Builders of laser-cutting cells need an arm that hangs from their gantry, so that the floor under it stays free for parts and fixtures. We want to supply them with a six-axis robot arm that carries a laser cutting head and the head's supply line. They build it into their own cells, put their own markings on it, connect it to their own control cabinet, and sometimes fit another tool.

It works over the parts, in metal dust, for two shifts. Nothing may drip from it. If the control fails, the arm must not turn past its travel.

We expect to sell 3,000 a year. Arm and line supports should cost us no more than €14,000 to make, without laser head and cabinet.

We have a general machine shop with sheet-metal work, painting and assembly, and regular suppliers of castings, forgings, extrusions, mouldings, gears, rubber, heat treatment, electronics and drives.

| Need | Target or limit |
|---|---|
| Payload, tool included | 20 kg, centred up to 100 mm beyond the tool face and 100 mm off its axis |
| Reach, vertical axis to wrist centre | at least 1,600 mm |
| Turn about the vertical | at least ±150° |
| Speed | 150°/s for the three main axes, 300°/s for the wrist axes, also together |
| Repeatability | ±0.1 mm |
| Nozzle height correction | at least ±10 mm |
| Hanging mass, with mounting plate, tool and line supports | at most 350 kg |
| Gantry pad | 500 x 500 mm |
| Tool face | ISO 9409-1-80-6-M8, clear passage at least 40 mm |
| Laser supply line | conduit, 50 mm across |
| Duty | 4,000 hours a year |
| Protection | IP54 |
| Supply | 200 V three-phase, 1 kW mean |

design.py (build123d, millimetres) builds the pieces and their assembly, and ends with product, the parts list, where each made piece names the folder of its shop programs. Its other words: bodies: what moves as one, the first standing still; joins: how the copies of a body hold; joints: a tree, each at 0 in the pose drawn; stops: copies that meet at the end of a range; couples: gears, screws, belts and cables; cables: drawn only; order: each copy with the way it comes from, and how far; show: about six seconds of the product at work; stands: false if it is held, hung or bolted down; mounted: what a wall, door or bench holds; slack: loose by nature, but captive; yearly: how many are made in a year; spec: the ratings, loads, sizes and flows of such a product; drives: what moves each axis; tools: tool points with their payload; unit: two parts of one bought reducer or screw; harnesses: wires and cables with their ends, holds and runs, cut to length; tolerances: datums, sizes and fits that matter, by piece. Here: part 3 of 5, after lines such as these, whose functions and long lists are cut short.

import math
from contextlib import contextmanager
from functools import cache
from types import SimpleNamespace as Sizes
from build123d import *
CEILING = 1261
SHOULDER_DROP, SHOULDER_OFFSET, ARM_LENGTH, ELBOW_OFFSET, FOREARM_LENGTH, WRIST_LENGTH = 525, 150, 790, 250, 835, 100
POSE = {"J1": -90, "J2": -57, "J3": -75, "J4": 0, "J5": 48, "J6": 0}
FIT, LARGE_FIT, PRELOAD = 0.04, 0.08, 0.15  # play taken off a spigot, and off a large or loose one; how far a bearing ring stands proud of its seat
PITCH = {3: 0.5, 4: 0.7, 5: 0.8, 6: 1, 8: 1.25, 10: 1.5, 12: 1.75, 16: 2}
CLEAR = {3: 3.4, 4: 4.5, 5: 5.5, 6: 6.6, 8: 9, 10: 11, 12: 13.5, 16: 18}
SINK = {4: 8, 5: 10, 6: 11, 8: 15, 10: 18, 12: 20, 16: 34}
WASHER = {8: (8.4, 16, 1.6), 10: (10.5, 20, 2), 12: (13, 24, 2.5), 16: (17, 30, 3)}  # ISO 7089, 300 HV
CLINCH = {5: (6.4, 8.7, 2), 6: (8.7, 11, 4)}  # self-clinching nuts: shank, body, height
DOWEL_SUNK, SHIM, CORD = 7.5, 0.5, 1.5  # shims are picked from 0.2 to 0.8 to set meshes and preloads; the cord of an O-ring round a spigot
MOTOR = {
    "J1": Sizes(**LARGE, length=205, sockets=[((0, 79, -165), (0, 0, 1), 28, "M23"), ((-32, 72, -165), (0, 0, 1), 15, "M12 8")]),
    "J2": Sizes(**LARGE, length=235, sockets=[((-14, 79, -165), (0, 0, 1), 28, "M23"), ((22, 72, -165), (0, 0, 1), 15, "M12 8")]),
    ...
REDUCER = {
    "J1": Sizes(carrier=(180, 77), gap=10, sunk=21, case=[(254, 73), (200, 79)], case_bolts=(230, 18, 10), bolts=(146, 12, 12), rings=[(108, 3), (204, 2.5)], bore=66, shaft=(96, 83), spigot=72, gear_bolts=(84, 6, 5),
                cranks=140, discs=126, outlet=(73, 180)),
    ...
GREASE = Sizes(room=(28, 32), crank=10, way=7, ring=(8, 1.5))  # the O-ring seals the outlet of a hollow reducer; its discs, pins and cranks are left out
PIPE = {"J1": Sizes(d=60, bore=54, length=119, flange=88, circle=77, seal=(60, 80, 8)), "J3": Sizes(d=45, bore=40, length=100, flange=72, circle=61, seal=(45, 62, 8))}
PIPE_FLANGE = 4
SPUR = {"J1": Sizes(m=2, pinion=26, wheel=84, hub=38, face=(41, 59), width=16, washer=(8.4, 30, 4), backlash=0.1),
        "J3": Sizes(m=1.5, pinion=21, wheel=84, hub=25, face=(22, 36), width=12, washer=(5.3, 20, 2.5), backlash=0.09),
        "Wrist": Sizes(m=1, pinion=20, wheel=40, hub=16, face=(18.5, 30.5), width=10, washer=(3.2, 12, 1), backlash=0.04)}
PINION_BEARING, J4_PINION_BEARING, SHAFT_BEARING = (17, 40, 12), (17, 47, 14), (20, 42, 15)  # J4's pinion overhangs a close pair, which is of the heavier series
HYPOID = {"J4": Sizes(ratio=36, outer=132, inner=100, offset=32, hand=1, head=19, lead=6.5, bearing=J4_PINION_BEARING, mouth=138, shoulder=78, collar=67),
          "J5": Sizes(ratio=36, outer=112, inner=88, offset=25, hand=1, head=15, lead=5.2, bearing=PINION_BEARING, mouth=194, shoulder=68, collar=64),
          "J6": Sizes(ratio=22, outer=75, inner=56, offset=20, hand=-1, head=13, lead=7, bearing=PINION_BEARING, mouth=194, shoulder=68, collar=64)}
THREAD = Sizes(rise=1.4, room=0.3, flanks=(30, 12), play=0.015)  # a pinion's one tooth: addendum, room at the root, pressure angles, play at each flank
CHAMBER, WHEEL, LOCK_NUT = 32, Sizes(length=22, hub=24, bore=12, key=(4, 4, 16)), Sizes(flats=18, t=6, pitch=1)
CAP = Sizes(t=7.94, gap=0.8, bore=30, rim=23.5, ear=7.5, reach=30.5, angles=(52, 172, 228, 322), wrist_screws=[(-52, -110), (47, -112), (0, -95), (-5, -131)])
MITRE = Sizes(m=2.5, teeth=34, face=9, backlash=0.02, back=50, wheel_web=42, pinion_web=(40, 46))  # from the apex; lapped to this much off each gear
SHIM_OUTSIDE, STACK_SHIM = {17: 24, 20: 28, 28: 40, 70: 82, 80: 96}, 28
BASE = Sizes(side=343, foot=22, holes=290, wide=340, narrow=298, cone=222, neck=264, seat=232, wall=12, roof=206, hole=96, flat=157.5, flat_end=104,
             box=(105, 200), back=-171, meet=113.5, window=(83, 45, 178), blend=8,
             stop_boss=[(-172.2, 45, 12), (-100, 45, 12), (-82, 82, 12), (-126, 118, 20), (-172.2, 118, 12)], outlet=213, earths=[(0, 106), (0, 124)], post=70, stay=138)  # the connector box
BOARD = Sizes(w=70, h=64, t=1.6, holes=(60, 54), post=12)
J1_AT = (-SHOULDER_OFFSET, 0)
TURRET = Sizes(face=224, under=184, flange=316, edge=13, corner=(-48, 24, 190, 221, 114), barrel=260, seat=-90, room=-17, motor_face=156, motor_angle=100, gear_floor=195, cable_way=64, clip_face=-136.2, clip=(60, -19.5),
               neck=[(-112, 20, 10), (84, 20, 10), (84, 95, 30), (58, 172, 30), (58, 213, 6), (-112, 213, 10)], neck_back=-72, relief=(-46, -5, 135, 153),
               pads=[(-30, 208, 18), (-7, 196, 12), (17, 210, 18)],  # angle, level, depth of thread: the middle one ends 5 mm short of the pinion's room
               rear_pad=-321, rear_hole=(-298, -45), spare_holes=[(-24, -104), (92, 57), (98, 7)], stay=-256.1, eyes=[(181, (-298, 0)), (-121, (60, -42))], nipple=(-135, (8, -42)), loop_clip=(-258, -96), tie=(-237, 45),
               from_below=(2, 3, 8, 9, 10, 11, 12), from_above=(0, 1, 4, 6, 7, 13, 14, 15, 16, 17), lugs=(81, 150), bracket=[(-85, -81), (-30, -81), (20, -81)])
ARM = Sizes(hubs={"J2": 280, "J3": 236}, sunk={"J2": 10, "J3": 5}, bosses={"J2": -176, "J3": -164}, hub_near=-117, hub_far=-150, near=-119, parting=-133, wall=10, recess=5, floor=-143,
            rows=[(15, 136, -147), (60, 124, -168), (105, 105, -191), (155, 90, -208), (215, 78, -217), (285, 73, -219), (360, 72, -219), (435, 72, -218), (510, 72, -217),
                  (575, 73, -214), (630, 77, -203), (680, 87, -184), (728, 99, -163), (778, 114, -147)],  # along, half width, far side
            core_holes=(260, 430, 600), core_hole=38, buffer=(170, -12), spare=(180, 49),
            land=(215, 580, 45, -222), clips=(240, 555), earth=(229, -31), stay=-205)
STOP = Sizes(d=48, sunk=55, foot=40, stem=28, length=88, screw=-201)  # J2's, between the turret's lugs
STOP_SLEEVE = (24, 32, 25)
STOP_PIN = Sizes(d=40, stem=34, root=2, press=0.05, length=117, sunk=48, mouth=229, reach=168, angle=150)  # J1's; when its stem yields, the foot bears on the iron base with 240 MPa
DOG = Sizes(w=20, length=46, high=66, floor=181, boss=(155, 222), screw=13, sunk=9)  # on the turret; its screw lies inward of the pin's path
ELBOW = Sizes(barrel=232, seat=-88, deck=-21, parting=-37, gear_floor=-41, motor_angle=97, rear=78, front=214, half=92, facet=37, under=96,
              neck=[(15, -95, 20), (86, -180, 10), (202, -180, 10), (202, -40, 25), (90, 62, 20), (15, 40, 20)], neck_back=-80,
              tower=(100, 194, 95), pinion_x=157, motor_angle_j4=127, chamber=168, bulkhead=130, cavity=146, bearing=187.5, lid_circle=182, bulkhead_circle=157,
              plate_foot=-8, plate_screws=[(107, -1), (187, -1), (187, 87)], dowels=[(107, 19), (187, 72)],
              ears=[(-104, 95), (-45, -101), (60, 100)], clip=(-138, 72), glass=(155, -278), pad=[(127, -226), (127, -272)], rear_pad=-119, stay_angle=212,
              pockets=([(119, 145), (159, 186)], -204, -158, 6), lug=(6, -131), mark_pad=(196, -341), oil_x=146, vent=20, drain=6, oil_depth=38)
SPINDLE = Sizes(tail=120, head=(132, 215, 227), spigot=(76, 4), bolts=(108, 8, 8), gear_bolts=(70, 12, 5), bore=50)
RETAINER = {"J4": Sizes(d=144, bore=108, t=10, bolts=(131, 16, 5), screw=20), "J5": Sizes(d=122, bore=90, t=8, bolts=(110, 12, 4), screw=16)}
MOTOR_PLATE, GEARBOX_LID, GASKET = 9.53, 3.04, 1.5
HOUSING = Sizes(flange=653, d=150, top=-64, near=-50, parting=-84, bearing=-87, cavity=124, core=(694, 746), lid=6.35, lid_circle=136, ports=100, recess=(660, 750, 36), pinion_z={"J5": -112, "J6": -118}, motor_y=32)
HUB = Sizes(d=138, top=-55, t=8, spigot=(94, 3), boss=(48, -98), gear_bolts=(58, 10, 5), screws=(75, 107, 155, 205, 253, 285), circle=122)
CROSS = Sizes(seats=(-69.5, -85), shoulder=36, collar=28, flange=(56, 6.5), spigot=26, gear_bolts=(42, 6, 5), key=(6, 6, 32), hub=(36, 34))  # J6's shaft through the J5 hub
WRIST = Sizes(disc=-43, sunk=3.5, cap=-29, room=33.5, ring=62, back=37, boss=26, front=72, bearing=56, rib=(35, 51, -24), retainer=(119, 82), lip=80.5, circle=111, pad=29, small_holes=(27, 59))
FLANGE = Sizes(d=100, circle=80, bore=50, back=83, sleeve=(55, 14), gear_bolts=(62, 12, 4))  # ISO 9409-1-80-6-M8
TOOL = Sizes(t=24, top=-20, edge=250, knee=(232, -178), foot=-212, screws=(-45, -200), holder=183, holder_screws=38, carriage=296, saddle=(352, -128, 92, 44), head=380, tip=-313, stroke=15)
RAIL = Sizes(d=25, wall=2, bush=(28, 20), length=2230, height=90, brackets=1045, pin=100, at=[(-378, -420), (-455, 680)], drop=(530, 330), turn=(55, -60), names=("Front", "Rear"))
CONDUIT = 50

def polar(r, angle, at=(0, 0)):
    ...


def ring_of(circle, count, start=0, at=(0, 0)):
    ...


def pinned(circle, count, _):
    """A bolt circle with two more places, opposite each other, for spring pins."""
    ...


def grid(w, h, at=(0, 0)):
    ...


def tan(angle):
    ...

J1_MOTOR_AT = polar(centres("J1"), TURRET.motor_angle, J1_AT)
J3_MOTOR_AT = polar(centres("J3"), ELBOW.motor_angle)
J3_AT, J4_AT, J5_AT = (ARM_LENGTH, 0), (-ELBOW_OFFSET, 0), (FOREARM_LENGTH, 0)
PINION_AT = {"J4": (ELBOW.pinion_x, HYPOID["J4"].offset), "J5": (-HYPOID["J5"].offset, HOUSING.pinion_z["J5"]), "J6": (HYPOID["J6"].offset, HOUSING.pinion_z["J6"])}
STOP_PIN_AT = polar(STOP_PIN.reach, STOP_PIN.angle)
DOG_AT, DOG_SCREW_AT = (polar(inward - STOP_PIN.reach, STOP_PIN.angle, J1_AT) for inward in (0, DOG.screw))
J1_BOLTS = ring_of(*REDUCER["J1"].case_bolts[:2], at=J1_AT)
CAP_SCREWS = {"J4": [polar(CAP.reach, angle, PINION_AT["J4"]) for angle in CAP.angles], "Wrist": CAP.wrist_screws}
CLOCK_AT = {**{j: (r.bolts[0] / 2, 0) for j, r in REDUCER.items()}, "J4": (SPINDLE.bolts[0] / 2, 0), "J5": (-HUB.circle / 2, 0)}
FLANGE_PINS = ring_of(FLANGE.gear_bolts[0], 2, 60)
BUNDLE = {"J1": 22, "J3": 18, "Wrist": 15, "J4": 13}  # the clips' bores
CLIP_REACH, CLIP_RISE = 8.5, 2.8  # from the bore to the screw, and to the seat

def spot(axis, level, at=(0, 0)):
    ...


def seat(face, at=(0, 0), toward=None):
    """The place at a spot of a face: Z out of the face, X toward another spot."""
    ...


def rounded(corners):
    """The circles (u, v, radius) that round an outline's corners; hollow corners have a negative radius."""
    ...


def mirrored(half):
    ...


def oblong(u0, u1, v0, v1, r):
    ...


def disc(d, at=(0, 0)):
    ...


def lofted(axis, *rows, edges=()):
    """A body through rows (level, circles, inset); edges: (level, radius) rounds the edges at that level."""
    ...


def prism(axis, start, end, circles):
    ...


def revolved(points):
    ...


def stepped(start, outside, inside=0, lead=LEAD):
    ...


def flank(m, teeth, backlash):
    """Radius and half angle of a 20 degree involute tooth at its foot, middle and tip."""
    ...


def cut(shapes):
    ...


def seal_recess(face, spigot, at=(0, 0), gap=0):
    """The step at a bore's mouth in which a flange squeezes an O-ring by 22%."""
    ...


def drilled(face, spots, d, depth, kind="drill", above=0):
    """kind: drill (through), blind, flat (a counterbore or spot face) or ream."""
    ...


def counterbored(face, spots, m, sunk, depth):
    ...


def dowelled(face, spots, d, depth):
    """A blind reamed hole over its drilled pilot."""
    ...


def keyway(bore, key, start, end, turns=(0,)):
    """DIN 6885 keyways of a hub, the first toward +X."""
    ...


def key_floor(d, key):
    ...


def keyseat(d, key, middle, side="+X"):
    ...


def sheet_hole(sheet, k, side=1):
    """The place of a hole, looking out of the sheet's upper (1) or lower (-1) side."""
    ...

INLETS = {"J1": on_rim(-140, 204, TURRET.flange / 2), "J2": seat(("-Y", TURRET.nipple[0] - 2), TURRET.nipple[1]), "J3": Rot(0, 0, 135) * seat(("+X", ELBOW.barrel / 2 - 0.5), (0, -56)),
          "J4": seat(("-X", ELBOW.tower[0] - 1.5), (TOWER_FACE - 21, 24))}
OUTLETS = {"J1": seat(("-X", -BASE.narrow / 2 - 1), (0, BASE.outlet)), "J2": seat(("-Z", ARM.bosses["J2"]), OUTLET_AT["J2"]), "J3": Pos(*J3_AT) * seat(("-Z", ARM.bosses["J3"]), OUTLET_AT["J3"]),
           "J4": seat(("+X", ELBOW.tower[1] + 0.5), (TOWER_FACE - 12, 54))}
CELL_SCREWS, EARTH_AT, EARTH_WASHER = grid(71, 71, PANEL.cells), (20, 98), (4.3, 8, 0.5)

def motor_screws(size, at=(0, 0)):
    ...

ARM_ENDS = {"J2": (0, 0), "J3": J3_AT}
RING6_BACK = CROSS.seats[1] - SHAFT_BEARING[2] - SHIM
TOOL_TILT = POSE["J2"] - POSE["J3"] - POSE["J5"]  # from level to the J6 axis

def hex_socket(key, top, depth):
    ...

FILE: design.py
def make_spring_pin(d, length):
    with BuildPart() as pin:
        add(stepped(-length, [(d, 0)], 0.6 * d, 0.3))
        Box(d, 0.6, length, align=(Align.MIN, Align.CENTER, Align.MAX), mode=Mode.SUBTRACT)
    return pin.part


def make_ring(bore, d, t):
    return stepped(0, [(d, t)], bore, 0)


def make_dowel(d, length):
    return stepped(0, [(d, length)], lead=0.4)


def make_diamond_pin(d, length):
    """The shank is pressed in; the head slides, and is relieved along X, toward the other locator."""
    with BuildPart() as pin:
        add(stepped(0, [(d + 0.04, DOWEL_SUNK), (d - 0.03, length)], lead=0.4))
        with BuildSketch(Plane.XY.offset(DOWEL_SUNK)):
            Circle(d)
            Polygon((0.35 * d, 0), (0, 0.65 * d), (-0.35 * d, 0), (0, -0.65 * d), mode=Mode.SUBTRACT)
        extrude(amount=length, mode=Mode.SUBTRACT)
    return pin.part


def make_key(key):
    with BuildPart() as bar:
        with BuildSketch():
            SlotOverall(key[2], key[0])
        extrude(amount=key[1])
        chamfer(bar.edges().filter_by(Axis.Z, reverse=True), 0.3 if key[0] > 4 else 0.2)
    return bar.part


def make_o_ring(bore, cord):
    with BuildPart() as ring:
        Torus((bore + cord) / 2, cord / 2)
    return ring.part


def ring_groove(ring, face, inward, at=(0, 0)):
    bore, cord = ring
    low, high = sorted((face, face + inward * 0.78 * cord))
    cut(Pos(*at) * stepped(low, [(bore + 2.4 * cord, high)], bore - 0.4 * cord, 0))


def make_lip_seal(d, outer, width):
    r, h = d / 2, (outer - d) / 2
    outline = [(0.93, 0), (1, 0.1), (1, 0.9), (0.93, 1), (0.72, 1), (0.72, 0.28), (0.3, 0.28), (0.3, 0.95), (0.2, 0.95), (0, 0.72), (0.18, 0.28), (0.2, 0)]
    return revolved([(r + a * h, b * width) for a, b in outline])


def make_roller_ring(size, outer):
    """One ring of a crossed roller bearing; the rollers are one ridge on the inner ring."""
    pitch, middle, h = (size[0] + size[1]) / 4, size[2] / 2, 0.26 * size[2]
    land, rim, out = (pitch + 0.25, size[1] / 2, -0.6) if outer else (pitch - 0.25, size[0] / 2, 0.6)
    track = [(land, middle + h), (land + h, middle), (land, middle - h)] if outer else [(land, middle + h + 0.45), (pitch + h + 0.2, middle), (land, middle - h - 0.45)]
    return revolved([(land, 0), (rim + out, 0), (rim, 0.6), (rim, size[2] - 0.6), (rim + out, size[2]), (land, size[2]), *track])


def make_ball_ring(size, outer):
    """One ring of a ball bearing; the balls are one ridge on the inner ring."""
    (bore, d, width), play = size, 0.05 * outer
    land, race = (bore + part * (d - bore) for part in (0.65 if outer else 0.36, 0.75))
    track = [(land, width / 2 - 2 - play), (race + 2 * play, width / 2 + 2 + play), (land, width)]
    return stepped(0, [(d, width)], track, 0.2) if outer else stepped(0, track, bore, 0.2)


def make_taper_ring(size, outer):
    """Cup or cone of a taper roller bearing, from the cup's back; the rollers are one ridge on the cone."""
    r, rim, width = size[0] / 2, size[1] / 2, size[2]
    track = [(rim - 4.5 + 0.05 * outer, 1), (rim - 1.7 + 0.05 * outer, 0.8 * width)]
    if outer:
        return revolved([(rim - 4.45, 0), *track, (rim, 0.8 * width), (rim, 0.6), (rim - 0.6, 0)])
    return revolved([(r, 0), (r + 3.5, 0), (r + 3.5, 1), *track, (r + 6, width - 2), (r + 6, width), (r + 0.6, width), (r, width - 0.6)])


def motor_outline(s):
    cut_at = s.corner * math.sqrt(2) - s.body / 2
    return mirrored([(cut_at, -s.body / 2, 3), (s.body / 2, -cut_at, 3), (s.body / 2, cut_at, 3), (cut_at, s.body / 2, 3)])


def receptacles(s):
    """The sealed power and encoder sockets, each angled on a foot if it stands on the motor's side."""
    shapes = []
    for mouth, out, d, _ in s.sockets:
        if mouth[1]:
            shapes.append(Location(Plane(mouth, z_dir=out)) * stepped(-d - 6, [(d - 2, 0)]))
            foot = Vector(mouth) - Vector(out) * (d / 2 + 4)
            shapes.append(prism("Y", 0.3 * s.body, foot.Y, disc(d - 5, (foot.X, foot.Z))))
        else:
            shapes.append(prism("Z", mouth[2], 1 - s.length, disc(d - 2, mouth[:2])))
    return shapes


def make_motor_stator(size):
    s = MOTOR[size]
    back = s.cap[1] + s.brake - s.length
    with BuildPart() as stator:
        add(prism("Z", -s.plate, 0, oblong(-s.square / 2, s.square / 2, -s.square / 2, s.square / 2, 0.08 * s.square)))
        add(prism("Z", back, -s.plate, motor_outline(s)))
        add(stepped(0, [(s.pilot[0] - FIT, s.pilot[1])]))
        cut(stepped(back, [(s.collar[0] + 0.1, back + 8), (s.rotor + 1, -s.plate - 2), (s.collar[0] + 0.1, s.pilot[1])], lead=0))
        cut([prism("Z", -s.plate, 0, disc(CLEAR[s.m], at)) for at in motor_screws(size)])
        ring_groove(s.ring, 0, -1)
        cut(receptacles(s))
    return stator.part


def make_motor_brake(size):
    s = MOTOR[size]
    with BuildPart() as brake:
        add(prism("Z", s.cap[1] - s.length, s.cap[1] + s.brake - s.length, motor_outline(s)))
        cut(prism("Z", -s.length, 0, disc(s.collar[0] + 0.6)))
        cut(receptacles(s))
    return brake.part


def make_motor_encoder(size):
    s = MOTOR[size]
    with BuildPart() as encoder:
        add(stepped(-s.length, [(s.cap[0], s.cap[1] - s.length)], [(0, 3 - s.length), (0.5 * s.body, s.cap[1] - s.length)], 1))
        for shape in receptacles(s):
            add(shape)
    return encoder.part


def key_middle(s):
    return s.shaft[1] - 1.5 - s.key[2] / 2


def make_motor_rotor(size):
    s = MOTOR[size]
    with BuildPart() as rotor:
        add(stepped(s.cap[1] - s.length - 8, [(s.collar[0], s.cap[1] + s.brake - s.length + 8.1), (s.rotor, -s.plate - 2.1), s.collar, s.shaft], [(0, s.shaft[1] - 3 * s.end), (s.end, s.shaft[1])], 0.3))
        keyseat(s.shaft[0], s.key, key_middle(s))
    return rotor.part


def female(m, spots, start, end, axis="Z"):
    return [{"male": False, "d": m, "pitch": PITCH[m], "from": spot(axis, start, at), "to": spot(axis, end, at)} for at in spots]


def threaded(threads):
    cut([Solid.make_cylinder(t["d"] / 2, (t["to"] - t["from"]).length + 1, Plane(t["from"], z_dir=t["to"] - t["from"])) for t in threads])


CASE_THREADS = female(10, [ring_of(*REDUCER["J1"].case_bolts[:2])[k] for k in TURRET.from_below], REDUCER["J1"].case[0][1], 50)
CARRIER_THREADS = {j: female(r.bolts[2], ring_of(*r.bolts[:2]), 0, 24) + (female(4, ring_of(PIPE[j].circle, 4), 0, 11) if j in PIPE else []) for j, r in REDUCER.items()}
INPUT_THREADS = {j: female(REDUCER[j].gear_bolts[2], ring_of(*REDUCER[j].gear_bolts[:2]), REDUCER[j].shaft[1], REDUCER[j].shaft[1] - 13) for j in PIPE}


def main_bearing(r, play):
    return [(r.carrier[0] + play, 20), (r.carrier[0] + 10 + play, r.carrier[1] - 10), (r.carrier[0] + play, r.carrier[1])]


def case_spots(joint):
    spots = ring_of(*REDUCER[joint].case_bolts[:2])
    return [spots[k] for k in TURRET.from_above] if joint == "J1" else spots


def make_reducer_case(joint):
    r = REDUCER[joint]
    with BuildPart() as case:
        add(stepped(r.gap, [r.case[0], (r.case[1][0] - LARGE_FIT, r.case[1][1]), *r.case[2:]], main_bearing(r, 0)[:2] + [(r.carrier[0], r.case[-1][1])]))
        counterbored(("-Z", r.gap), case_spots(joint), r.case_bolts[2], r.sunk, r.case[0][1] - r.gap)
        ring_groove(r.rings[1], r.case[0][1], -1)
        if joint == "J1":
            threaded(CASE_THREADS)
    return case.part


def carrier_outlet(joint):
    reach, angle = REDUCER[joint].outlet
    return polar(reach, angle - 15)


def make_reducer_carrier(joint):
    r = REDUCER[joint]
    inside = [(r.bore, 30), (r.shaft[0] + 6.1, 40), (r.shaft[0] + 0.1, r.carrier[1])] if joint in PIPE else [(0, 5), (r.bore, r.carrier[1])]
    with BuildPart() as carrier:
        add(stepped(0, main_bearing(r, -LARGE_FIT), inside))
        threaded(CARRIER_THREADS[joint])
        dowelled(("-Z", 0), [polar(CLOCK_AT[joint][0], -15)], 8, 8)
        ring_groove(r.rings[0], 0, 1)
        cut(stepped(GREASE.room[0], [(r.case[0][0], GREASE.room[1])], r.discs, 0))
        cut([prism("Z", GREASE.room[1], r.carrier[1], disc(GREASE.crank, at)) for at in ring_of(r.cranks, 3, r.outlet[1] + 45)])
        cut(prism("Z", 0, GREASE.room[0], disc(GREASE.way, carrier_outlet(joint))))
        if joint in PIPE:
            ring_groove(GREASE.ring, 0, 1, carrier_outlet(joint))
            seal_recess(("-Z", 0), r.bore)
    return carrier.part


def make_reducer_input(joint):
    r = REDUCER[joint]
    with BuildPart() as shaft:
        add(stepped(30, [(r.shaft[0] + 6, 40), r.shaft, (r.spigot - FIT, r.shaft[1] + 4)], r.bore))
        threaded(INPUT_THREADS[joint])
    return shaft.part


def make_j2_input_gear():
    s = MOTOR["J2"]
    with BuildPart() as gear:
        add(stepped(s.collar[1], [(REDUCER["J2"].bore - 2, 112)], [(s.shaft[0], s.shaft[1] + 1), (CLEAR[s.end], s.shaft[1] + 11), (SINK[s.end], 112)]))
        keyway(s.shaft[0], s.key, s.collar[1], s.shaft[1] + 1)
    return gear.part


# A ring gear's Z runs from its back to its teeth: bore, web, the teeth's pitch plane, and its bolts
RING = {"J4": Sizes(bore=PIPE["J1"].d, hub=96, web=9, face=ELBOW.bearing - ELBOW.pinion_x - HYPOID["J4"].head / 2 - SHIM, body=RETAINER["J4"].t + 0.5, bolts=SPINDLE.gear_bolts),
        "J5": Sizes(bore=HUB.boss[0], hub=82, web=7, face=HOUSING.bearing - HOUSING.pinion_z["J5"] - HYPOID["J5"].head / 2 - SHIM, body=RETAINER["J5"].t + 0.5, bolts=HUB.gear_bolts)}


def thread_gap(h, r):
    """Where the two sides of the gap in a pinion's thread lie along it, at that radius."""
    return [side * (h.lead / 4 + (r - h.head / 2) * tan(angle)) for side, angle in zip((-1, 1), THREAD.flanks)]


def hypoid_flanks(h, radius, z):
    """The angles between which the turning thread leaves a tooth standing, on one circle of the ring gear. The pinion lies along Y."""
    depth = h.head / 2 - z
    reach, turns = math.sqrt((h.head / 2 + THREAD.rise + 1) ** 2 - depth ** 2), []
    for x in [reach * k / 40 for k in range(-40, 41) if h.offset + reach * k / 40 < radius]:
        angle = math.acos((h.offset + x) / radius)
        phase = radius * math.sin(angle) / h.lead - (math.atan2(x, depth) + h.ratio * angle) / math.tau
        turns.append([side / h.lead - phase for side in thread_gap(h, math.hypot(x, depth))])
    low, high = zip(*turns)
    return [360 / h.ratio * turn for turn in (max(low) + THREAD.play / h.lead, min(high) - THREAD.play / h.lead)]


def hypoid_teeth(h, pitch_plane):
    outlines, step = [], 360 / h.ratio
    radii = [h.inner / 2 - 0.3 + k * (h.outer - h.inner + 2) / 10 for k in range(6)]
    handed = lambda r, angle: polar(r, 90 + h.hand * (angle - 90))
    for z in (-THREAD.rise - THREAD.room, 0, THREAD.rise + 0.1):
        flanks = [(r, *hypoid_flanks(h, r, z)) for r in radii]
        with BuildSketch(Plane.XY.offset(pitch_plane + z)) as outline:
            with BuildLine():
                one, other = Spline([handed(r, angle) for r, _, angle in flanks]), Spline([handed(r, angle + step) for r, angle, _ in flanks])
                Line(one @ 0, other @ 0)
                Line(one @ 1, other @ 1)
            make_face()
        outlines.append(outline.sketch.face())
    with BuildPart() as gap:
        loft(outlines, ruled=True)
    cut([Rot(0, 0, k * step) * gap.part for k in range(h.ratio)])

def gear_holes(face, gear_bolts, depth):
    drilled(face, pinned(*gear_bolts).screws, CLEAR[gear_bolts[2]], depth)
    drilled(face, pinned(*gear_bolts).pins, 5, depth)


def make_ring_gear(joint):
    r, h = RING[joint], HYPOID[joint]
    with BuildPart() as gear:
        add(stepped(0, [(r.hub, r.body), (h.outer, r.face + THREAD.rise)], [(r.bore + FIT, r.web), (r.bolts[0] + 12, r.face - 2.5), (h.inner, r.face + THREAD.rise)], 0))
        gear_holes(("+Z", r.web), r.bolts, r.web)
        hypoid_teeth(h, r.face)
    return gear.part


def make_j6_ring_gear():
    h, (hub, length) = HYPOID["J6"], CROSS.hub
    face = RING6_BACK - HOUSING.pinion_z["J6"] - h.head / 2
    with BuildPart() as gear:
        add(stepped(0, [(hub, length)], SHAFT_BEARING[0]))
        add(stepped(2.5, [(h.outer, face + THREAD.rise)], [(hub - 2, face - 2.5), (h.inner, face + THREAD.rise)], 0))
        keyway(SHAFT_BEARING[0], CROSS.key, 0, length, (0, 180))
        hypoid_teeth(h, face)
    return gear.part


def wheel_end(joint):
    return HYPOID[joint].mouth - CHAMBER + WHEEL.length


def make_hypoid_pinion(joint):
    """Z counts from the plane of the ring gear's axis. The head is cylindrical, so only the ring gear's shim sets the mesh."""
    h, end = HYPOID[joint], wheel_end(joint)
    toe, heel = (round(math.sqrt(d * d / 4 - offset ** 2)) for d, offset in ((h.inner, h.offset), (h.outer, h.offset - h.head / 2)))
    (a, b), (d, c) = ([(r, 0, z) for z in thread_gap(h, r)] for r in (h.head / 2 - THREAD.rise - THREAD.room, h.head / 2 + THREAD.rise + 0.2))
    groove = Solid.sweep(Face(Wire.make_polygon([a, b, c, d])), Edge.make_helix(h.lead, h.lead, h.head / 2, lefthand=h.hand > 0), is_frenet=True)
    with BuildPart() as shaft:
        add(stepped(toe, [(h.head + 2 * THREAD.rise, h.collar)], lead=0))
        for k in range(1, math.ceil((heel - toe) / h.lead) + 2):
            z = heel + 2 - k * h.lead
            cut(Pos(0, 0, z) * Rot(0, 0, -h.hand * 360 * z / h.lead) * groove)
        add(stepped(h.collar, [(WHEEL.hub, h.shoulder), (PINION_BEARING[0], end - WHEEL.length - 1), (WHEEL.bore, end + LOCK_NUT.t + 1.5)], lead=0.3))
        keyseat(WHEEL.bore, WHEEL.key, end - WHEEL.length / 2 - 1)
    return shaft.part


def mitre_teeth():
    """Straight bevel teeth on 45 degree pitch cones, with the apex at the origin."""
    m, teeth = MITRE.m, MITRE.teeth
    cone = m * teeth / math.sqrt(2)
    side = flank(m, teeth * math.sqrt(2), MITRE.backlash)
    side[0] = (side[0][0] - 0.3, side[0][1])

    def outline(scale):
        def point(r, angle):
            rise = (r - cone) / math.sqrt(2)
            return Vector(*polar(cone / math.sqrt(2) + rise, angle * math.sqrt(2)), cone / math.sqrt(2) - rise) * scale
        back = Plane(Vector(1, 0, 1) * (cone * scale / math.sqrt(2)), z_dir=(1, 0, 1))
        flat = lambda p: p * (back.origin.length / p.dot(back.z_dir))
        one, other = ([flat(point(r, way * a)) for r, a in side] for way in (1, -1))
        return Wire([Edge.make_three_point_arc(*one), Edge.make_line(one[2], other[2]), Edge.make_three_point_arc(*other[::-1]), Edge.make_line(other[0], one[0])])

    tooth = Solid.make_loft([outline(1 - MITRE.face / cone), outline(1)], ruled=True)
    return [Rot(0, 0, 360 * k / teeth) * tooth for k in range(teeth)]


def mitre_gear(bore, web, hub, end):
    pitch, drop = MITRE.m * MITRE.teeth / 2, 1.25 * MITRE.m / math.sqrt(2)
    toe, heel = 0.99 - MITRE.face / (pitch * math.sqrt(2)), 1.01
    with BuildPart() as gear:
        add(revolved([(bore / 2, web), ((pitch - drop) * toe - 1, web), ((pitch - drop) * toe, (pitch + drop) * toe), ((pitch - drop) * heel, (pitch + drop) * heel),
                      (pitch - 5, MITRE.back - 1), (hub / 2, MITRE.back), (hub / 2, end), (bore / 2, end)]))
        add(mitre_teeth())
    return gear.part


MITRE_THREADS = female(4, ring_of(*FLANGE.gear_bolts[:2], 15), WRIST.bearing, MITRE.wheel_web + 2)


def make_mitre_pinion():
    web, back = MITRE.pinion_web
    with BuildPart() as gear:
        add(mitre_gear(CROSS.spigot, web, CROSS.flange[0] + 2, back))
        gear_holes(("-Z", web), CROSS.gear_bolts, back - web)
    return gear.part


def make_mitre_wheel():
    with BuildPart() as gear:
        add(mitre_gear(FLANGE.sleeve[0] + FIT, MITRE.wheel_web, 78, WRIST.bearing))
        threaded(MITRE_THREADS)
        drilled(("+Z", WRIST.bearing), FLANGE_PINS, 4, 9, "blind")
    return gear.part


def make_clip_band(d):
    r, reach = d / 2 + CLIP_RISE, d / 2 + CLIP_REACH
    with BuildPart() as band:
        with BuildSketch(Plane.XZ):
            with Locations((-reach, r)):
                Circle(r)
            with Locations((-reach, 0)):
                Rectangle(reach + 7.5, 2.2, align=Align.MIN)
            with Locations((-reach, r)):
                Circle(r - 1, mode=Mode.SUBTRACT)
        extrude(amount=7.5, both=True)
        Cylinder(3.2, 5, mode=Mode.SUBTRACT)
    return band.part


def clip_centre(d):
    return Pos(-d / 2 - CLIP_REACH, 0, d / 2 + CLIP_RISE)


def make_clip_liner(d):
    with BuildPart() as liner:
        with Locations(clip_centre(d) * Rot(90, 0, 0)):
            add(stepped(-8.7, [(d + 2 * CLIP_RISE - 2, 8.7)], d))
    return liner.part


def make_eye_bolt():
    with BuildPart() as bolt:
        add(stepped(-17, [(10, 0), (25, 6)]))
        with Locations(Pos(0, 0, 22.8) * Rot(90, 0, 0)):
            Torus(17.5, 5)
    return bolt.part


def make_clinch_nut(m):
    shank_d, d, high = CLINCH[m]
    return stepped(-0.9, [(shank_d, 0), (d, high)], m, 0)


def make_oil_plug():
    d = length = 8
    with BuildPart() as screw:
        with Locations((0, 0, -length / 2)):  # the thread tapers 1:16
            Cone(d / 2 - length / 64, d / 2 + length / 64, length)
        chamfer(screw.edges().group_by(Axis.Z)[0] + screw.edges().group_by(Axis.Z)[-1], 0.6)
        hex_socket(4, 0, 4)
    return screw.part


def make_grease_nipple():
    with BuildPart() as nipple:
        add(stepped(-5.5, [(6, 3), (4.5, 6), (6.5, 10)]))
        with BuildSketch():
            RegularPolygon(3.5, 6, major_radius=False)
        extrude(amount=3)
    return nipple.part


def make_sight_glass():
    with BuildPart() as glass:
        add(stepped(-9, [(16, 0), (24, 2)]))
        with BuildSketch():
            RegularPolygon(9.5, 6, major_radius=False)
        extrude(amount=8)
        cut(prism("Z", 7, 8, disc(13)))
    return glass.part


def make_grommet():
    return stepped(-3, [(72, 0), (64, GEARBOX_LID), (78, GEARBOX_LID + 5)], 54, 1)


def make_harness_grommet():
    """A split boot that shuts the base's room round the sleeved harness. Its lip lies next to the turret's clip, where the harness hardly turns"""
    cuff, lip, length = TURRET.cable_way / 2, BUNDLE["J1"] / 2, 60
    return revolved([(cuff - 6, 14), (cuff - 6, 0), (lip + 9, 12 - length), (lip, 2 - length), (lip, -length), (lip + 2, -length), (lip + 11, 11 - length), (cuff - 4, 0), (cuff, 0), (cuff, 13), (cuff - 1, 14)])


def make_panel_socket(pitch):
    half = pitch / 2
    with BuildPart() as socket:
        add(prism("Z", -4, 0, oblong(-5 - half, half + 5, -21.5, 21.5, 4)))
        add(prism("Z", -29, -4, oblong(5 - half, half - 5, -21, 21, 4)))
        add(prism("Z", 0, 16, oblong(10 - half, half - 10, -16, 16, 3)))
        cut(prism("Z", -29, -15, oblong(8 - half, half - 8, -18, 18, 2)))
        drilled(("-Z", -4), grid(pitch, 32), CLEAR[4], 4)
    return socket.part


def make_battery_box():
    with BuildPart() as box:
        add(prism("Z", -4, 0, oblong(-40, 40, -40, 40, 4)))
        add(prism("Z", -12, 66, oblong(-36, 36, -36, 36, 18)))
        drilled(("-Z", -4), grid(71, 71), CLEAR[4], 4)
    return box.part


def make_standoff():
    with BuildPart() as post:
        with BuildSketch():
            RegularPolygon(2.75, 6, major_radius=False)
        extrude(amount=BOARD.post)
        add(prism("Z", -5, 0, disc(3)))
        cut(prism("Z", BOARD.post - 9, BOARD.post, disc(3)))
    return post.part


SLIDE_WAY, SLIDE_COVER = (TOOL.edge + 12, TOOL.carriage - 16, 13), (TOOL.edge + 2, TOOL.carriage - 12.5, -204, -69)
CARRIAGE_THREADS = female(5, grid(40, 20, (TOOL.saddle[1], 0)), TOOL.carriage, TOOL.carriage - 8, "X")


def make_slide_body():
    t, (x0, x1, half) = TOOL, SLIDE_WAY
    with BuildPart() as body:
        add(prism("Y", t.foot, -25, oblong(t.edge, t.carriage - 10.5, -20, 20, 2)))
        way = (t.saddle[1] - 35 - t.stroke, t.saddle[1] + 35 + t.stroke)
        cut([prism("Y", *way, oblong(x0, x1, -half, half, 1)), prism("Y", *way, oblong(x1 - 3, t.carriage, -6, 6, 1))])
        counterbored(("+X", t.carriage - 10.5), [(y, 0) for y in t.screws], 6, t.carriage - t.edge - 20.5, 36)
    return body.part


SLIDE_TIE = (TOOL.edge + 18, -131)


def make_slide_cover():
    x0, x1, y0, y1 = SLIDE_COVER
    middle = (x0 + x1) / 2
    with BuildPart() as cover:
        add(prism("Z", 20, 22, oblong(x0, x1, y0, y1, 2)))
        add(prism("Z", 20, 22, oblong(middle - 8, middle + 8, y1 - 5, y1 + 22, 2)))
        with Locations([(*at, 22) for at in grid(14, 38, (middle, -140)) + [(middle, y0 + 8), (middle, y1 + 14)]]):
            add(stepped(0, [(5.5, 1.5)], [(0, 0.3), (2.2, 1.5)]))  # screw heads
        with Locations((*SLIDE_TIE, 22)):  # bridge for a cable tie
            Box(9, 3, 3, align=(Align.CENTER, Align.CENTER, Align.MIN))
            Box(6, 3, 2, align=(Align.CENTER, Align.CENTER, Align.MIN), mode=Mode.SUBTRACT)
    return cover.part


def make_slide_motor():
    with BuildPart() as motor:
        outline = oblong(TOOL.edge + 0.5, TOOL.edge + 40.5, -20, 20, 5)
        add([prism("Y", *span, outline) for span in ((-25, -17), (-16, 24), (25, 46), (47, 65))])  # flange, stator, brake and encoder
        add(prism("Y", -25, 65, [(u, v, r - 0.6) for u, v, r in outline]))
    return motor.part


def make_slide_carriage():
    t, (x0, x1, half) = TOOL, SLIDE_WAY
    with BuildPart() as carriage:
        for outline in (oblong(x0 + 0.05, x1 - 0.05, 0.05 - half, half - 0.05, 1), oblong(x1 - 3, t.carriage - 8, -5, 5, 1), oblong(t.carriage - 10, t.carriage, -20, 20, 1)):
            add(prism("Y", t.saddle[1] - 35, t.saddle[1] + 35, outline))
        threaded(CARRIAGE_THREADS)
    return carriage.part


HEAD_AXIS, HEAD_HALF = seat(("+Y", 0), (TOOL.head, 0)), TOOL.head - TOOL.saddle[0]


def make_head_body():
    with BuildPart() as body:
        add(prism("Y", -196, -62, oblong(TOOL.head - HEAD_HALF, TOOL.head + HEAD_HALF, -26, 26, 3)))
        counterbored(("+X", TOOL.head + HEAD_HALF), grid(78, 32, (TOOL.saddle[1], 0)), 5, 2 * HEAD_HALF - 6, 2 * HEAD_HALF)
    return body.part


def make_head_drawer():
    with BuildPart() as drawer:
        add(prism("Z", 26, 40, oblong(TOOL.head - 16, TOOL.head + 25, -138, -90, 3)))
        with Locations([(TOOL.head + x, -114, 40) for x in (-9, 18)]):
            add(stepped(0, [(7, 3)]))  # thumb screws
    return drawer.part


HEAD_FITTINGS = [seat(("+Z", 26), (TOOL.head + x, y), (TOOL.head + x + turn, y)) for x, y, turn in ((-12, -76, 1), (8, -76, 1), (5, -148, -1))]  # water, gas, and the height sensor's socket
FITTING_MOUTH = (0, 16, 8)


def make_head_fitting():
    _, reach, rise = FITTING_MOUTH
    with BuildPart() as fitting:
        add(stepped(0, [(12, 2), (8, rise)]))
        with Locations(seat(("+Y", 0), (0, rise))):
            add(stepped(-5, [(10, reach)]))
    return fitting.part


def make_head_nozzle():
    return revolved([(0, TOOL.tip), (2, TOOL.tip), (7, -296), (8, -272), (15, -258), (16, -222), (27, -218), (27, -196), (0, -196)])


def make_head_collimator():
    return stepped(-62, [(36, 6), (26, 105), (18, 131)], lead=1.5)


def make_head_lock_ring():
    return stepped(6, [(44, 42)], 26, 1.5)


def make_conduit_holder():
    with BuildPart() as holder:
        add(prism("Z", 0, 10, oblong(-TOOL.holder_screws - 9, TOOL.holder_screws + 9, -14, 14, 5)))
        add(prism("Y", -20, 20, disc(CONDUIT + 12, (0, CONDUIT / 2 + 8))))
        cut(prism("Y", -20, 20, disc(CONDUIT + 0.5, (0, CONDUIT / 2 + 8))))
        drilled(("+Z", 10), [(side * TOOL.holder_screws, 0) for side in (-1, 1)], CLEAR[6], 10)
    return holder.part


def make_conduit_hanger():
    with BuildPart() as hanger:
        add(prism("Y", -12, 12, [(0, 0, CONDUIT / 2 + 4), (0, CONDUIT / 2 + 18, 9)]))
        cut([prism("Y", -12, 12, disc(CONDUIT + 0.5)), prism("Y", -12, 12, disc(9, (0, CONDUIT / 2 + 18)))])
    return hanger.part


SUPPORT_SCREW = (0, -18.5)
SUPPORT_THREADS = female(6, [SUPPORT_SCREW], -1, -19)


def make_rail_support():  # its two screws into the gantry are left out with the gantry
    with BuildPart() as support:
        add(prism("X", -12, 12, oblong(-25, 35, -19, 19, 2)))
        add(prism("X", -12, 12, oblong(23, 35, -35, 35, 1)))
        cut([prism("X", -12, 12, disc(RAIL.d - FIT)), prism("X", -12, 12, oblong(-35, 0, -1, 1, 0.5))])  # as the screw draws it shut
        drilled(("+Z", 19), [SUPPORT_SCREW], CLEAR[6], 19)
        threaded(SUPPORT_THREADS)
        drilled(("-Y", 23), [(0, -28), (0, 28)], CLEAR[6], 12)
    return support.part


def make_rail_plug():
    bore = RAIL.d - 2 * RAIL.wall
    ribs = [step for z in (-11, -8, -5) for step in ((bore - 2.4, z), (bore + 0.08, z + 1))]  # as they sit, folded down from 23 across
    return stepped(-13, [*ribs, (bore - 2.4, 0), (RAIL.d, 4)], [(bore - 5.6, 0), (0, 4)], 0)


def make_rail_slider():
    with BuildPart() as slider:
        add(prism("X", -34, 34, oblong(-26, 26, -30, 26, 5)))
        cut(prism("X", -34, 34, disc(RAIL.bush[0])))
    return slider.part


def make_slider_clevis():
    with BuildPart() as clevis:
        add(prism("Y", -14, 22, rounded([(0, -RAIL.pin - 28, 14), (34, -70, 10), (34, -30, 1), (-34, -30, 1), (-34, -70, 10)])))
        cut(prism("X", -34, 34, oblong(-6, 6, -RAIL.pin - 40, -36, 2)))
        cut([prism("Y", -14, -6, disc(12.1, (0, -RAIL.pin))), prism("Y", 6, 22, disc(10, (0, -RAIL.pin)))])
    return clevis.part


def make_hanger_pin():
    with BuildPart() as pin:
        add(stepped(-36, [(10, -20), (12, 0), (18, 9)]))
        hex_socket(6, 9, 5)
    return pin.part


HOOK, DRUM = (20, 5.5), (-178, 62)


def make_balancer():
    """A spring balancer's case, from the pin that its hook hangs on."""
    outline = [(0, *DRUM), (0, DRUM[0] + 68, 18)]
    with BuildPart() as case:
        add(lofted("Y", (-28, outline), (14, outline), edges=[(-28, 4), (14, 4)]))
        add(lofted("Y", (10, disc(2 * DRUM[1] - 10, (0, DRUM[0]))), (52, disc(64, (0, DRUM[0]))), edges=[(52, 14)]))
        add(prism("X", 14 - DRUM[1], DRUM[1] - 14, disc(24, (27, DRUM[0] + 28))))  # boss of the worm that sets the spring
        cut(prism("Z", DRUM[0] + 70, 0, disc(12)))
        cut(seat(("+Y", -28), (0, DRUM[0])) * stepped(0, [(2 * DRUM[1] - 12, 2)], 2 * DRUM[1] - 18, 0))  # seam round the lid
    return case.part


def make_balancer_hook():
    r, wire = HOOK
    centre = 6 + wire - r
    with BuildPart() as hook:
        with BuildLine(Plane.XZ) as path:
            bend = CenterArc((0, centre), r, 0, 225)
            TangentArc(bend @ 1, (0, centre - 48), tangent=bend % 1)
        with BuildSketch(Plane((r, 0, centre))):
            Circle(wire)
        sweep(path=path.line)
        add(stepped(DRUM[0] + 70, [(12, centre - 62), (20, centre - 44)]))
        add(prism("Y", -3, 3, [(r, centre + 2, 1.5), (7, centre - 47, 1.5)]))  # safety latch
    return hook.part


def make_balancer_rope(drop):
    return stepped(CONDUIT / 2 + 27 - drop, [(9, CONDUIT / 2 + 52 - drop), (3, DRUM[0] - DRUM[1])])


def make_balancer_lid():
    with BuildPart() as plate:
        with Locations(seat(("-Y", -28), (0, DRUM[0]))):
            add(stepped(0, [(2 * DRUM[1] - 18, 3), (14, 9)]))
    return plate.part


# ---------------------------------------------------------------- assembly: every copy's place, body and step
ARM_ANGLE, FOREARM_ANGLE = 270 + POSE["J2"], POSE["J2"] - POSE["J3"]
ON_BASE = Location(Plane((0, 0, CEILING), x_dir=(0, -1, 0), z_dir=(0, 0, -1)))
ON_TURRET = Location(Plane((SHOULDER_OFFSET, 0, CEILING - SHOULDER_DROP), x_dir=(1, 0, 0), z_dir=(0, -1, 0)))
ON_ARM = ON_TURRET * Rot(0, 0, ARM_ANGLE)
ON_ELBOW = ON_ARM * Pos(*J3_AT) * Rot(0, 0, FOREARM_ANGLE - ARM_ANGLE)
ON_FOREARM = ON_ELBOW * Pos(0, -ELBOW_OFFSET)
ON_WRIST = ON_FOREARM * Pos(*J5_AT) * Rot(0, 0, -POSE["J5"])
ON_TOOL = ON_WRIST * Rot(0, 0, -TOOL_TILT)
PLACES, BODIES, JOINS, HOLDS, OPEN_CLIPS, STEPS, MOTOR_PLACE, SHAFTS, EARTHS = {}, {"base": []}, [], {}, [], [[]], {}, {}, {}
UP, DOWN = (0, 0, 1), (0, 0, -1)
MOTOR_SCREW = {"J1": "Cap screw M8x25", "J2": "Cap screw M8x20", "J3": "Cap screw M6x20", "Wrist": "Cap screw M5x16, thread lock"}  # the lock also seals holes that end in oil


def point(place, *at):
    return (place * Pos(*at or (0, 0, 0))).position


def along(place, way=UP):
    return point(place, *way) - point(place)


def angle_to(place, target):
    """The angle, round a place's Z, at which a point lies."""
    x, y, _ = Plane(place).to_local_coords(target)
    return math.degrees(math.atan2(y, x))


def new_copy(piece, body, place):
    PLACES.setdefault(piece, []).append(place)
    BODIES.setdefault(body, []).append(f"{piece}-{len(PLACES[piece])}")
    return BODIES[body][-1]


def put(parts, place, way=UP, travel=60):
    """One step: the parts (piece, body) of one unit come to their place from that way."""
    names = [new_copy(piece, body, place) for piece, body in (parts if isinstance(parts, list) else [parts])]
    STEPS[-1].append({"put": names, "from": along(place, way), "travel": travel})
    return names[0]


def screws(piece, body, place, spots=((0, 0),), travel=70):
    STEPS[-1].append({"put": [new_copy(piece, body, place * Pos(*at)) for at in spots], "from": along(place), "travel": travel})
    return STEPS[-1][-1]["put"]


def bolts(m, length, body, place, spots=((0, 0),), lock=False, travel=70):
    screws(f"Washer M{m}", body, place, spots, travel)
    screws(f"Cap screw M{m}x{length}" + ", thread lock" * lock, body, place * Pos(0, 0, WASHER[m][2]), spots, travel)


@contextmanager
def group(name, place, way=UP, travel=200):
    STEPS.append([])
    yield
    steps = STEPS.pop()
    STEPS[-1] += [{"group": name, "steps": steps}, {"put": ["@" + name], "from": along(place, way), "travel": travel}]


def pressed(names, host):
    JOINS.extend([name, host + "-1", "press"] for name in ([names] if isinstance(names, str) else names))


def dowels(body, face, spots, host, length=14):
    """A round pin and a diamond pin."""
    for piece, (at, other) in zip((f"Dowel 5x{length}", f"Diamond pin 5x{length}"), (spots, spots[::-1])):
        pressed(put((piece, body), face * seat(("+Z", -DOWEL_SUNK), at, other)), host)


def clocking_pin(joint, d, body, face, host):
    pressed(put((f"Diamond pin {d}x14", body), face * seat(("+Z", -DOWEL_SUNK), CLOCK_AT[joint])), host)


def gear_fasteners(gear_bolts, screw, pin, body, face, hosts, travel):
    """Two spring pins carry a gear's torque, and screws clamp it."""
    pins = screws(f"Spring pin 5x{pin}", body, face, pinned(*gear_bolts).pins, travel)
    for host in hosts:
        pressed(pins, host)
    screws(f"Cap screw M{gear_bolts[2]}x{screw}, thread lock", body, face, pinned(*gear_bolts).screws, travel)


def retain(joint, body, face, travel):
    r = RETAINER[joint]
    circle, count, m = r.bolts
    put((f"{joint} retainer", body), face, UP, travel)
    screws(f"Cap screw M{m}x{r.screw}, thread lock", body, face * Pos(0, 0, r.t - m), ring_of(circle, count), travel)


def sleeved_stop(piece, sizes, body, face):
    stop = put((piece, body), face * Pos(0, 0, -sizes.sunk))
    JOINS.append([put(("Stop sleeve", body), face * Pos(0, 0, sizes.length - sizes.sunk - STOP_SLEEVE[2])), stop, "glue"])
    return stop


def seal(size, body, place, host, way, travel=60):
    pressed(put(("Lip seal {}x{}x{}".format(*size), body), place, way, travel), host)


def o_ring(ring, body, face):
    put(("O-ring {}x{}".format(*ring), body), face * Pos(0, 0, -0.28 * ring[1]), UP, 70)


def by_way_of(place, *moves):
    """The last step takes a way with a corner in it."""
    STEPS[-1][-1] = {"put": STEPS[-1][-1]["put"], "path": [along(place, move) for move in moves]}


def key(size, d, body, shaft, middle):
    put(("Key {}x{}x{}".format(*size), body), shaft * seat(("+X", key_floor(d, size)), (0, middle), (0, middle + 1)), UP, 100)


def clip(name, bundle, body, place, travel=40):
    """A loop clamp stays open until the harness lies in it."""
    d = BUNDLE[bundle]
    put([(f"Harness clip {d}", body), (f"Harness clip liner {d}", body)], place, UP, travel)
    HOLDS[name] = {"by": BODIES[body][-1], "at": point(place * clip_centre(d)), "along": along(place, (0, 1, 0))}
    OPEN_CLIPS.append((name, body, place * Pos(0, 0, 2.2), travel))


def clip_carrier(piece, sheet, body, place, travel=200):
    """Screws down a bracket or stay with its clinch nut, and gives the seat of its clip."""
    with group(f"{body} {piece.lower()}", place, UP, travel):
        carrier = put((piece, body), place)
        JOINS.append([put(("Clinch nut M6", body), place * sheet_hole(sheet, 0), UP, 10), carrier, "press"])
    screws("Button screw M5x12, thread lock", body, place * Pos(0, 0, sheet.t), [hole[1:3] for hole in sheet.holes[1:]])
    return place * sheet_hole(sheet, 0, -1)


def plug(body, place):
    """The taper binds with the plug a little proud."""
    screws("Oil plug", body, place * Pos(0, 0, 2.5))


def earth_screw(name, body, place):
    """Each earth wire has a screw of its own, with a serrated washer on a bare machined face."""
    put(("Earth lock washer", body), place)
    (screw,) = screws("Earth screw", body, place * Pos(0, 0, EARTH_WASHER[2] + 1))
    EARTHS[name] = {"on": screw, "after": screw, "by": "ring M4", "at": point(place, 0, 0, EARTH_WASHER[2]), "out": along(place, (1, 0, 0)), "row": along(place)}


def motor(joint, size, body, place, mate=None, travel=150):
    """A servo motor with its pinion, turned into mesh with the mating wheel."""
    s, rotor = MOTOR[size], f"{joint} rotor"
    shaft = place
    if mate is not None:
        shaft = place * Rot(0, 0, angle_to(place, point(mate)) + (180 - SPUR[size].wheel * angle_to(mate, point(place))) / SPUR[size].pinion)
    MOTOR_PLACE[joint], SHAFTS[rotor] = (size, place, len(PLACES.get(f"{size} motor stator", [])) + 1), (body, place)
    with group(f"{joint} motor", place, DOWN, travel):
        put([(f"{size} motor {part}", body) for part in ("stator", "brake", "encoder")], place)
        STEPS[-1][-1]["put"].append(new_copy(f"{size} motor rotor", rotor, shaft))
        o_ring(s.ring, body, place)
        key(s.key, s.shaft[0], rotor, shaft, key_middle(s))
        if mate is None:
            put(("J2 input gear", rotor), shaft)
            screws("Cap screw M8x30", rotor, shaft * Pos(0, 0, s.shaft[1] + 11), travel=100)
        else:
            washer, seat_z = SPUR[size].washer, min(s.shaft[1] + 1, SPUR[size].face[1])
            put((f"{size} pinion", rotor), shaft)
            put((f"End washer M{s.end}", rotor), shaft * Pos(0, 0, seat_z))
            screws(f"Cap screw M{s.end}x{ {8: 20, 5: 12, 3: 8}[s.end]}, thread lock", rotor, shaft * Pos(0, 0, seat_z + washer[2]))
    screws(MOTOR_SCREW[size], body, place * seat(("-Z", -s.plate)), motor_screws(size), s.length + 30)


def reducer(joint, case, carrier, motor_place=None):
    """A cycloidal reducer with its O-rings; a hollow one with its centre gear, one tooth toward the motor."""
    r = REDUCER[joint]
    put((f"{joint} reducer case", case[0]), case[1])
    STEPS[-1][-1]["put"].append(new_copy(f"{joint} reducer carrier", *carrier))
    if motor_place:
        shaft = case[1] * Rot(0, 0, angle_to(case[1], point(motor_place)))
        SHAFTS[f"{joint} input"] = (case[0], shaft)
        STEPS[-1][-1]["put"].append(new_copy(f"{joint} reducer input", f"{joint} input", shaft))
    o_ring(r.rings[0], carrier[0], carrier[1] * seat(("-Z", 0)))
    o_ring(r.rings[1], case[0], case[1] * Pos(0, 0, r.case[0][1]))
    if motor_place:
        circle, count, m = r.gear_bolts
        o_ring(GREASE.ring, carrier[0], carrier[1] * seat(("-Z", 0), carrier_outlet(joint)))
        put((f"{joint} centre gear", f"{joint} input"), shaft * Pos(0, 0, r.shaft[1]))
        screws(f"Cap screw M{m}x{4 * m}", f"{joint} input", shaft * Pos(0, 0, r.shaft[1] + SPUR[joint].width - m - 1), ring_of(circle, count))


def case_bolts(joint, piece, body, place):
    screws(piece, body, place * seat(("-Z", REDUCER[joint].gap + REDUCER[joint].sunk)), [(x, -y) for x, y in case_spots(joint)], 100)


def pipe(joint, body, carrier):
    o_ring((REDUCER[joint].bore, CORD), body, carrier * seat(("-Z", 0)))
    put((f"{joint} cable pipe", body), carrier, DOWN, 140)
    screws("Cap screw M4x12", body, carrier * seat(("-Z", -PIPE_FLANGE)), ring_of(PIPE[joint].circle, 4))


def shim(bore, body, place):
    put((f"Shim {bore}x{SHIM_OUTSIDE[bore]}", body), place, UP, 150)


def bearing(name, fixed, turning, place, way=UP, travel=150):
    put([(f"{name} outer ring", fixed), (f"{name} inner ring", turning)], place, way, travel)


def hypoid_pinion(joint, body, frame, face, ring):
    """A hypoid pinion, turned into mesh with its ring gear, in two bearings back to back. J4's are a matched pair.
    Between the others a shim sets the preload, and one under the outer rings brings both stacks level under their cap."""
    h, turning = HYPOID[joint], f"{joint} pinion"
    name, width = "J4 pinion bearing" if joint == "J4" else "Pinion bearing", h.bearing[2]
    axis, rear = frame * seat(face, PINION_AT[joint]), h.mouth - CHAMBER - width
    shaft = Location(Plane(point(axis), x_dir=along(ring, DOWN), z_dir=along(axis))) * Rot(0, 0, h.ratio * (90 - angle_to(ring, point(ring) + along(axis))))
    SHAFTS[turning] = (body, shaft)
    with group(f"{joint} pinion unit", shaft):
        put((f"{joint} hypoid pinion", turning), shaft)
        bearing(name, body, turning, shaft * Pos(0, 0, h.shoulder))
        if rear > h.shoulder + width:
            shim(STACK_SHIM, body, shaft * seat(("-Z", h.shoulder)))
            put(("Long spacer", turning), shaft * Pos(0, 0, h.shoulder + width), UP, 150)
            shim(PINION_BEARING[0], turning, shaft * Pos(0, 0, rear - SHIM))
            put(("Outer spacer", body), shaft * Pos(0, 0, h.shoulder + width), UP, 150)
        bearing(name, body, turning, shaft * Pos(0, 0, rear))
        key(WHEEL.key, WHEEL.bore, turning, shaft, wheel_end(joint) - WHEEL.length / 2 - 1)


def cap_and_wheels(name, joints, body, frame, mouth):
    """The cap clamps the outer rings; each wheel, under its lock nut, the inner rings."""
    top = (mouth[0], mouth[1] + (CHAMBER - CAP.t) * (1 if mouth[0][0] == "-" else -1))
    put((f"{name} bearing cap", body), frame * seat(top) * Rot(180, 0, 0), DOWN)
    screws("Cap screw M6x20, thread lock", body, frame * seat(top), [(u, -v) for u, v in CAP_SCREWS[name]])
    for joint in joints:
        end = SHAFTS[f"{joint} pinion"][1] * Pos(0, 0, wheel_end(joint))
        put(("Wrist wheel", f"{joint} pinion"), end * Pos(0, 0, -WHEEL.length))
        screws("Pinion nut, thread lock", f"{joint} pinion", end)


# Base and turret
put(("Base", "base"), ON_BASE)
clocking_pin("J1", 8, "base", ON_BASE * Pos(0, 0, BASE.seat - 4), "Base")
pressed(sleeved_stop("Stop pin", STOP_PIN, "base", ON_BASE * Pos(*STOP_PIN_AT, STOP_PIN.mouth)), "Base")
plug("base", ON_BASE * OUTLETS["J1"])
J1_CARRIER, DOG_PLACE = ON_BASE * Pos(0, 0, BASE.seat - 4) * Rot(0, 0, 15), ON_TURRET * seat(("+Y", DOG.floor), DOG_AT, J1_AT)
J1_REDUCER = ON_TURRET * seat(("-Y", TURRET.face + REDUCER["J1"].case[0][1]), J1_AT)
J1_MOTOR = ON_TURRET * seat(("+Y", TURRET.motor_face), J1_MOTOR_AT)
CARRIER_FACE = Pos(0, 0, ARM.hub_near - ARM.recess)
with group("turret unit", ON_BASE):
    put(("Turret", "turret"), ON_TURRET)
    seal(PIPE["J1"].seal, "turret", ON_TURRET * seat(("+Y", TURRET.gear_floor - PIPE["J1"].seal[2] - 0.5), J1_AT), "Turret", UP)
    with group("J1 reducer", J1_REDUCER, DOWN):
        reducer("J1", ("turret", J1_REDUCER), ("base", J1_CARRIER), J1_MOTOR)
    case_bolts("J1", "Cap screw M10x60", "turret", J1_REDUCER)
    screws("Cap screw M10x45", "turret", ON_TURRET * seat(("-Y", TURRET.under + 12)), [J1_BOLTS[k] for k in TURRET.from_below])
    pipe("J1", "base", J1_CARRIER)
    put(("Stop dog", "turret"), DOG_PLACE)
    screws("Cap screw M8x70, thread lock", "turret", DOG_PLACE * Pos(DOG.screw, 0, DOG.high - DOG.sunk), travel=100)
screws("Cap screw M12x40", "base", ON_BASE * seat(("-Z", BASE.roof + 2)), ring_of(*REDUCER["J1"].bolts[:2], 15), 260)
motor("J1", "J1", "turret", J1_MOTOR, SHAFTS["J1 input"][1])
with group("J2 reducer", ON_TURRET, DOWN):
    reducer("J2", ("turret", ON_TURRET * CARRIER_FACE), ("upper arm", ON_ARM * CARRIER_FACE * Rot(0, 0, 15)))
case_bolts("J2", "Cap screw M8x30", "turret", ON_TURRET * CARRIER_FACE)
motor("J2", "J2", "turret", ON_TURRET * seat(("-Z", 0), (0, 0), (0, -1)))
for level, at in TURRET.eyes:
    screws("Eye bolt", "turret", ON_TURRET * seat(("-Y", level), at))
for joint in ("J1", "J2"):
    screws("Grease nipple", "turret", ON_TURRET * INLETS[joint])

# Upper arm
with group("upper arm unit", ON_ARM, DOWN):
    put(("Upper arm", "upper arm"), ON_ARM)
    STOP_PLACE = ON_ARM * Pos(*ARM.buffer, ARM.near - STOP.sunk)
    put(("Stop post", "upper arm"), STOP_PLACE)
    JOINS.append([put(("Stop buffer", "upper arm"), STOP_PLACE * Pos(0, 0, STOP.foot)), "Stop post-1", "glue"])
    screws("Cap screw M10x45, thread lock", "upper arm", ON_ARM * seat(("-Z", STOP.screw), ARM.buffer))
    for joint, at in ARM_ENDS.items():
        clocking_pin(joint, 8, "upper arm", ON_ARM * Pos(*at) * CARRIER_FACE, "Upper arm")
        plug("upper arm", ON_ARM * OUTLETS[joint])
bolts(12, 65, "upper arm", ON_ARM * seat(("-Z", ARM.bosses["J2"] + ARM.sunk["J2"])), ring_of(*REDUCER["J2"].bolts[:2], 15))

# Elbow, with the J3 and J4 drives
J3_CASE, J3_CARRIER = ON_ELBOW * CARRIER_FACE * Rot(0, 0, 22), ON_ARM * Pos(*J3_AT) * CARRIER_FACE * Rot(0, 0, 15)
J3_MOTOR = ON_ELBOW * seat(("-Z", ELBOW.deck), J3_MOTOR_AT, (J3_MOTOR_AT[0], 0))
J4_FORWARD, J4_BACK = ON_FOREARM * seat(("+X", 0)), ON_FOREARM * seat(("-X", ELBOW.bearing))
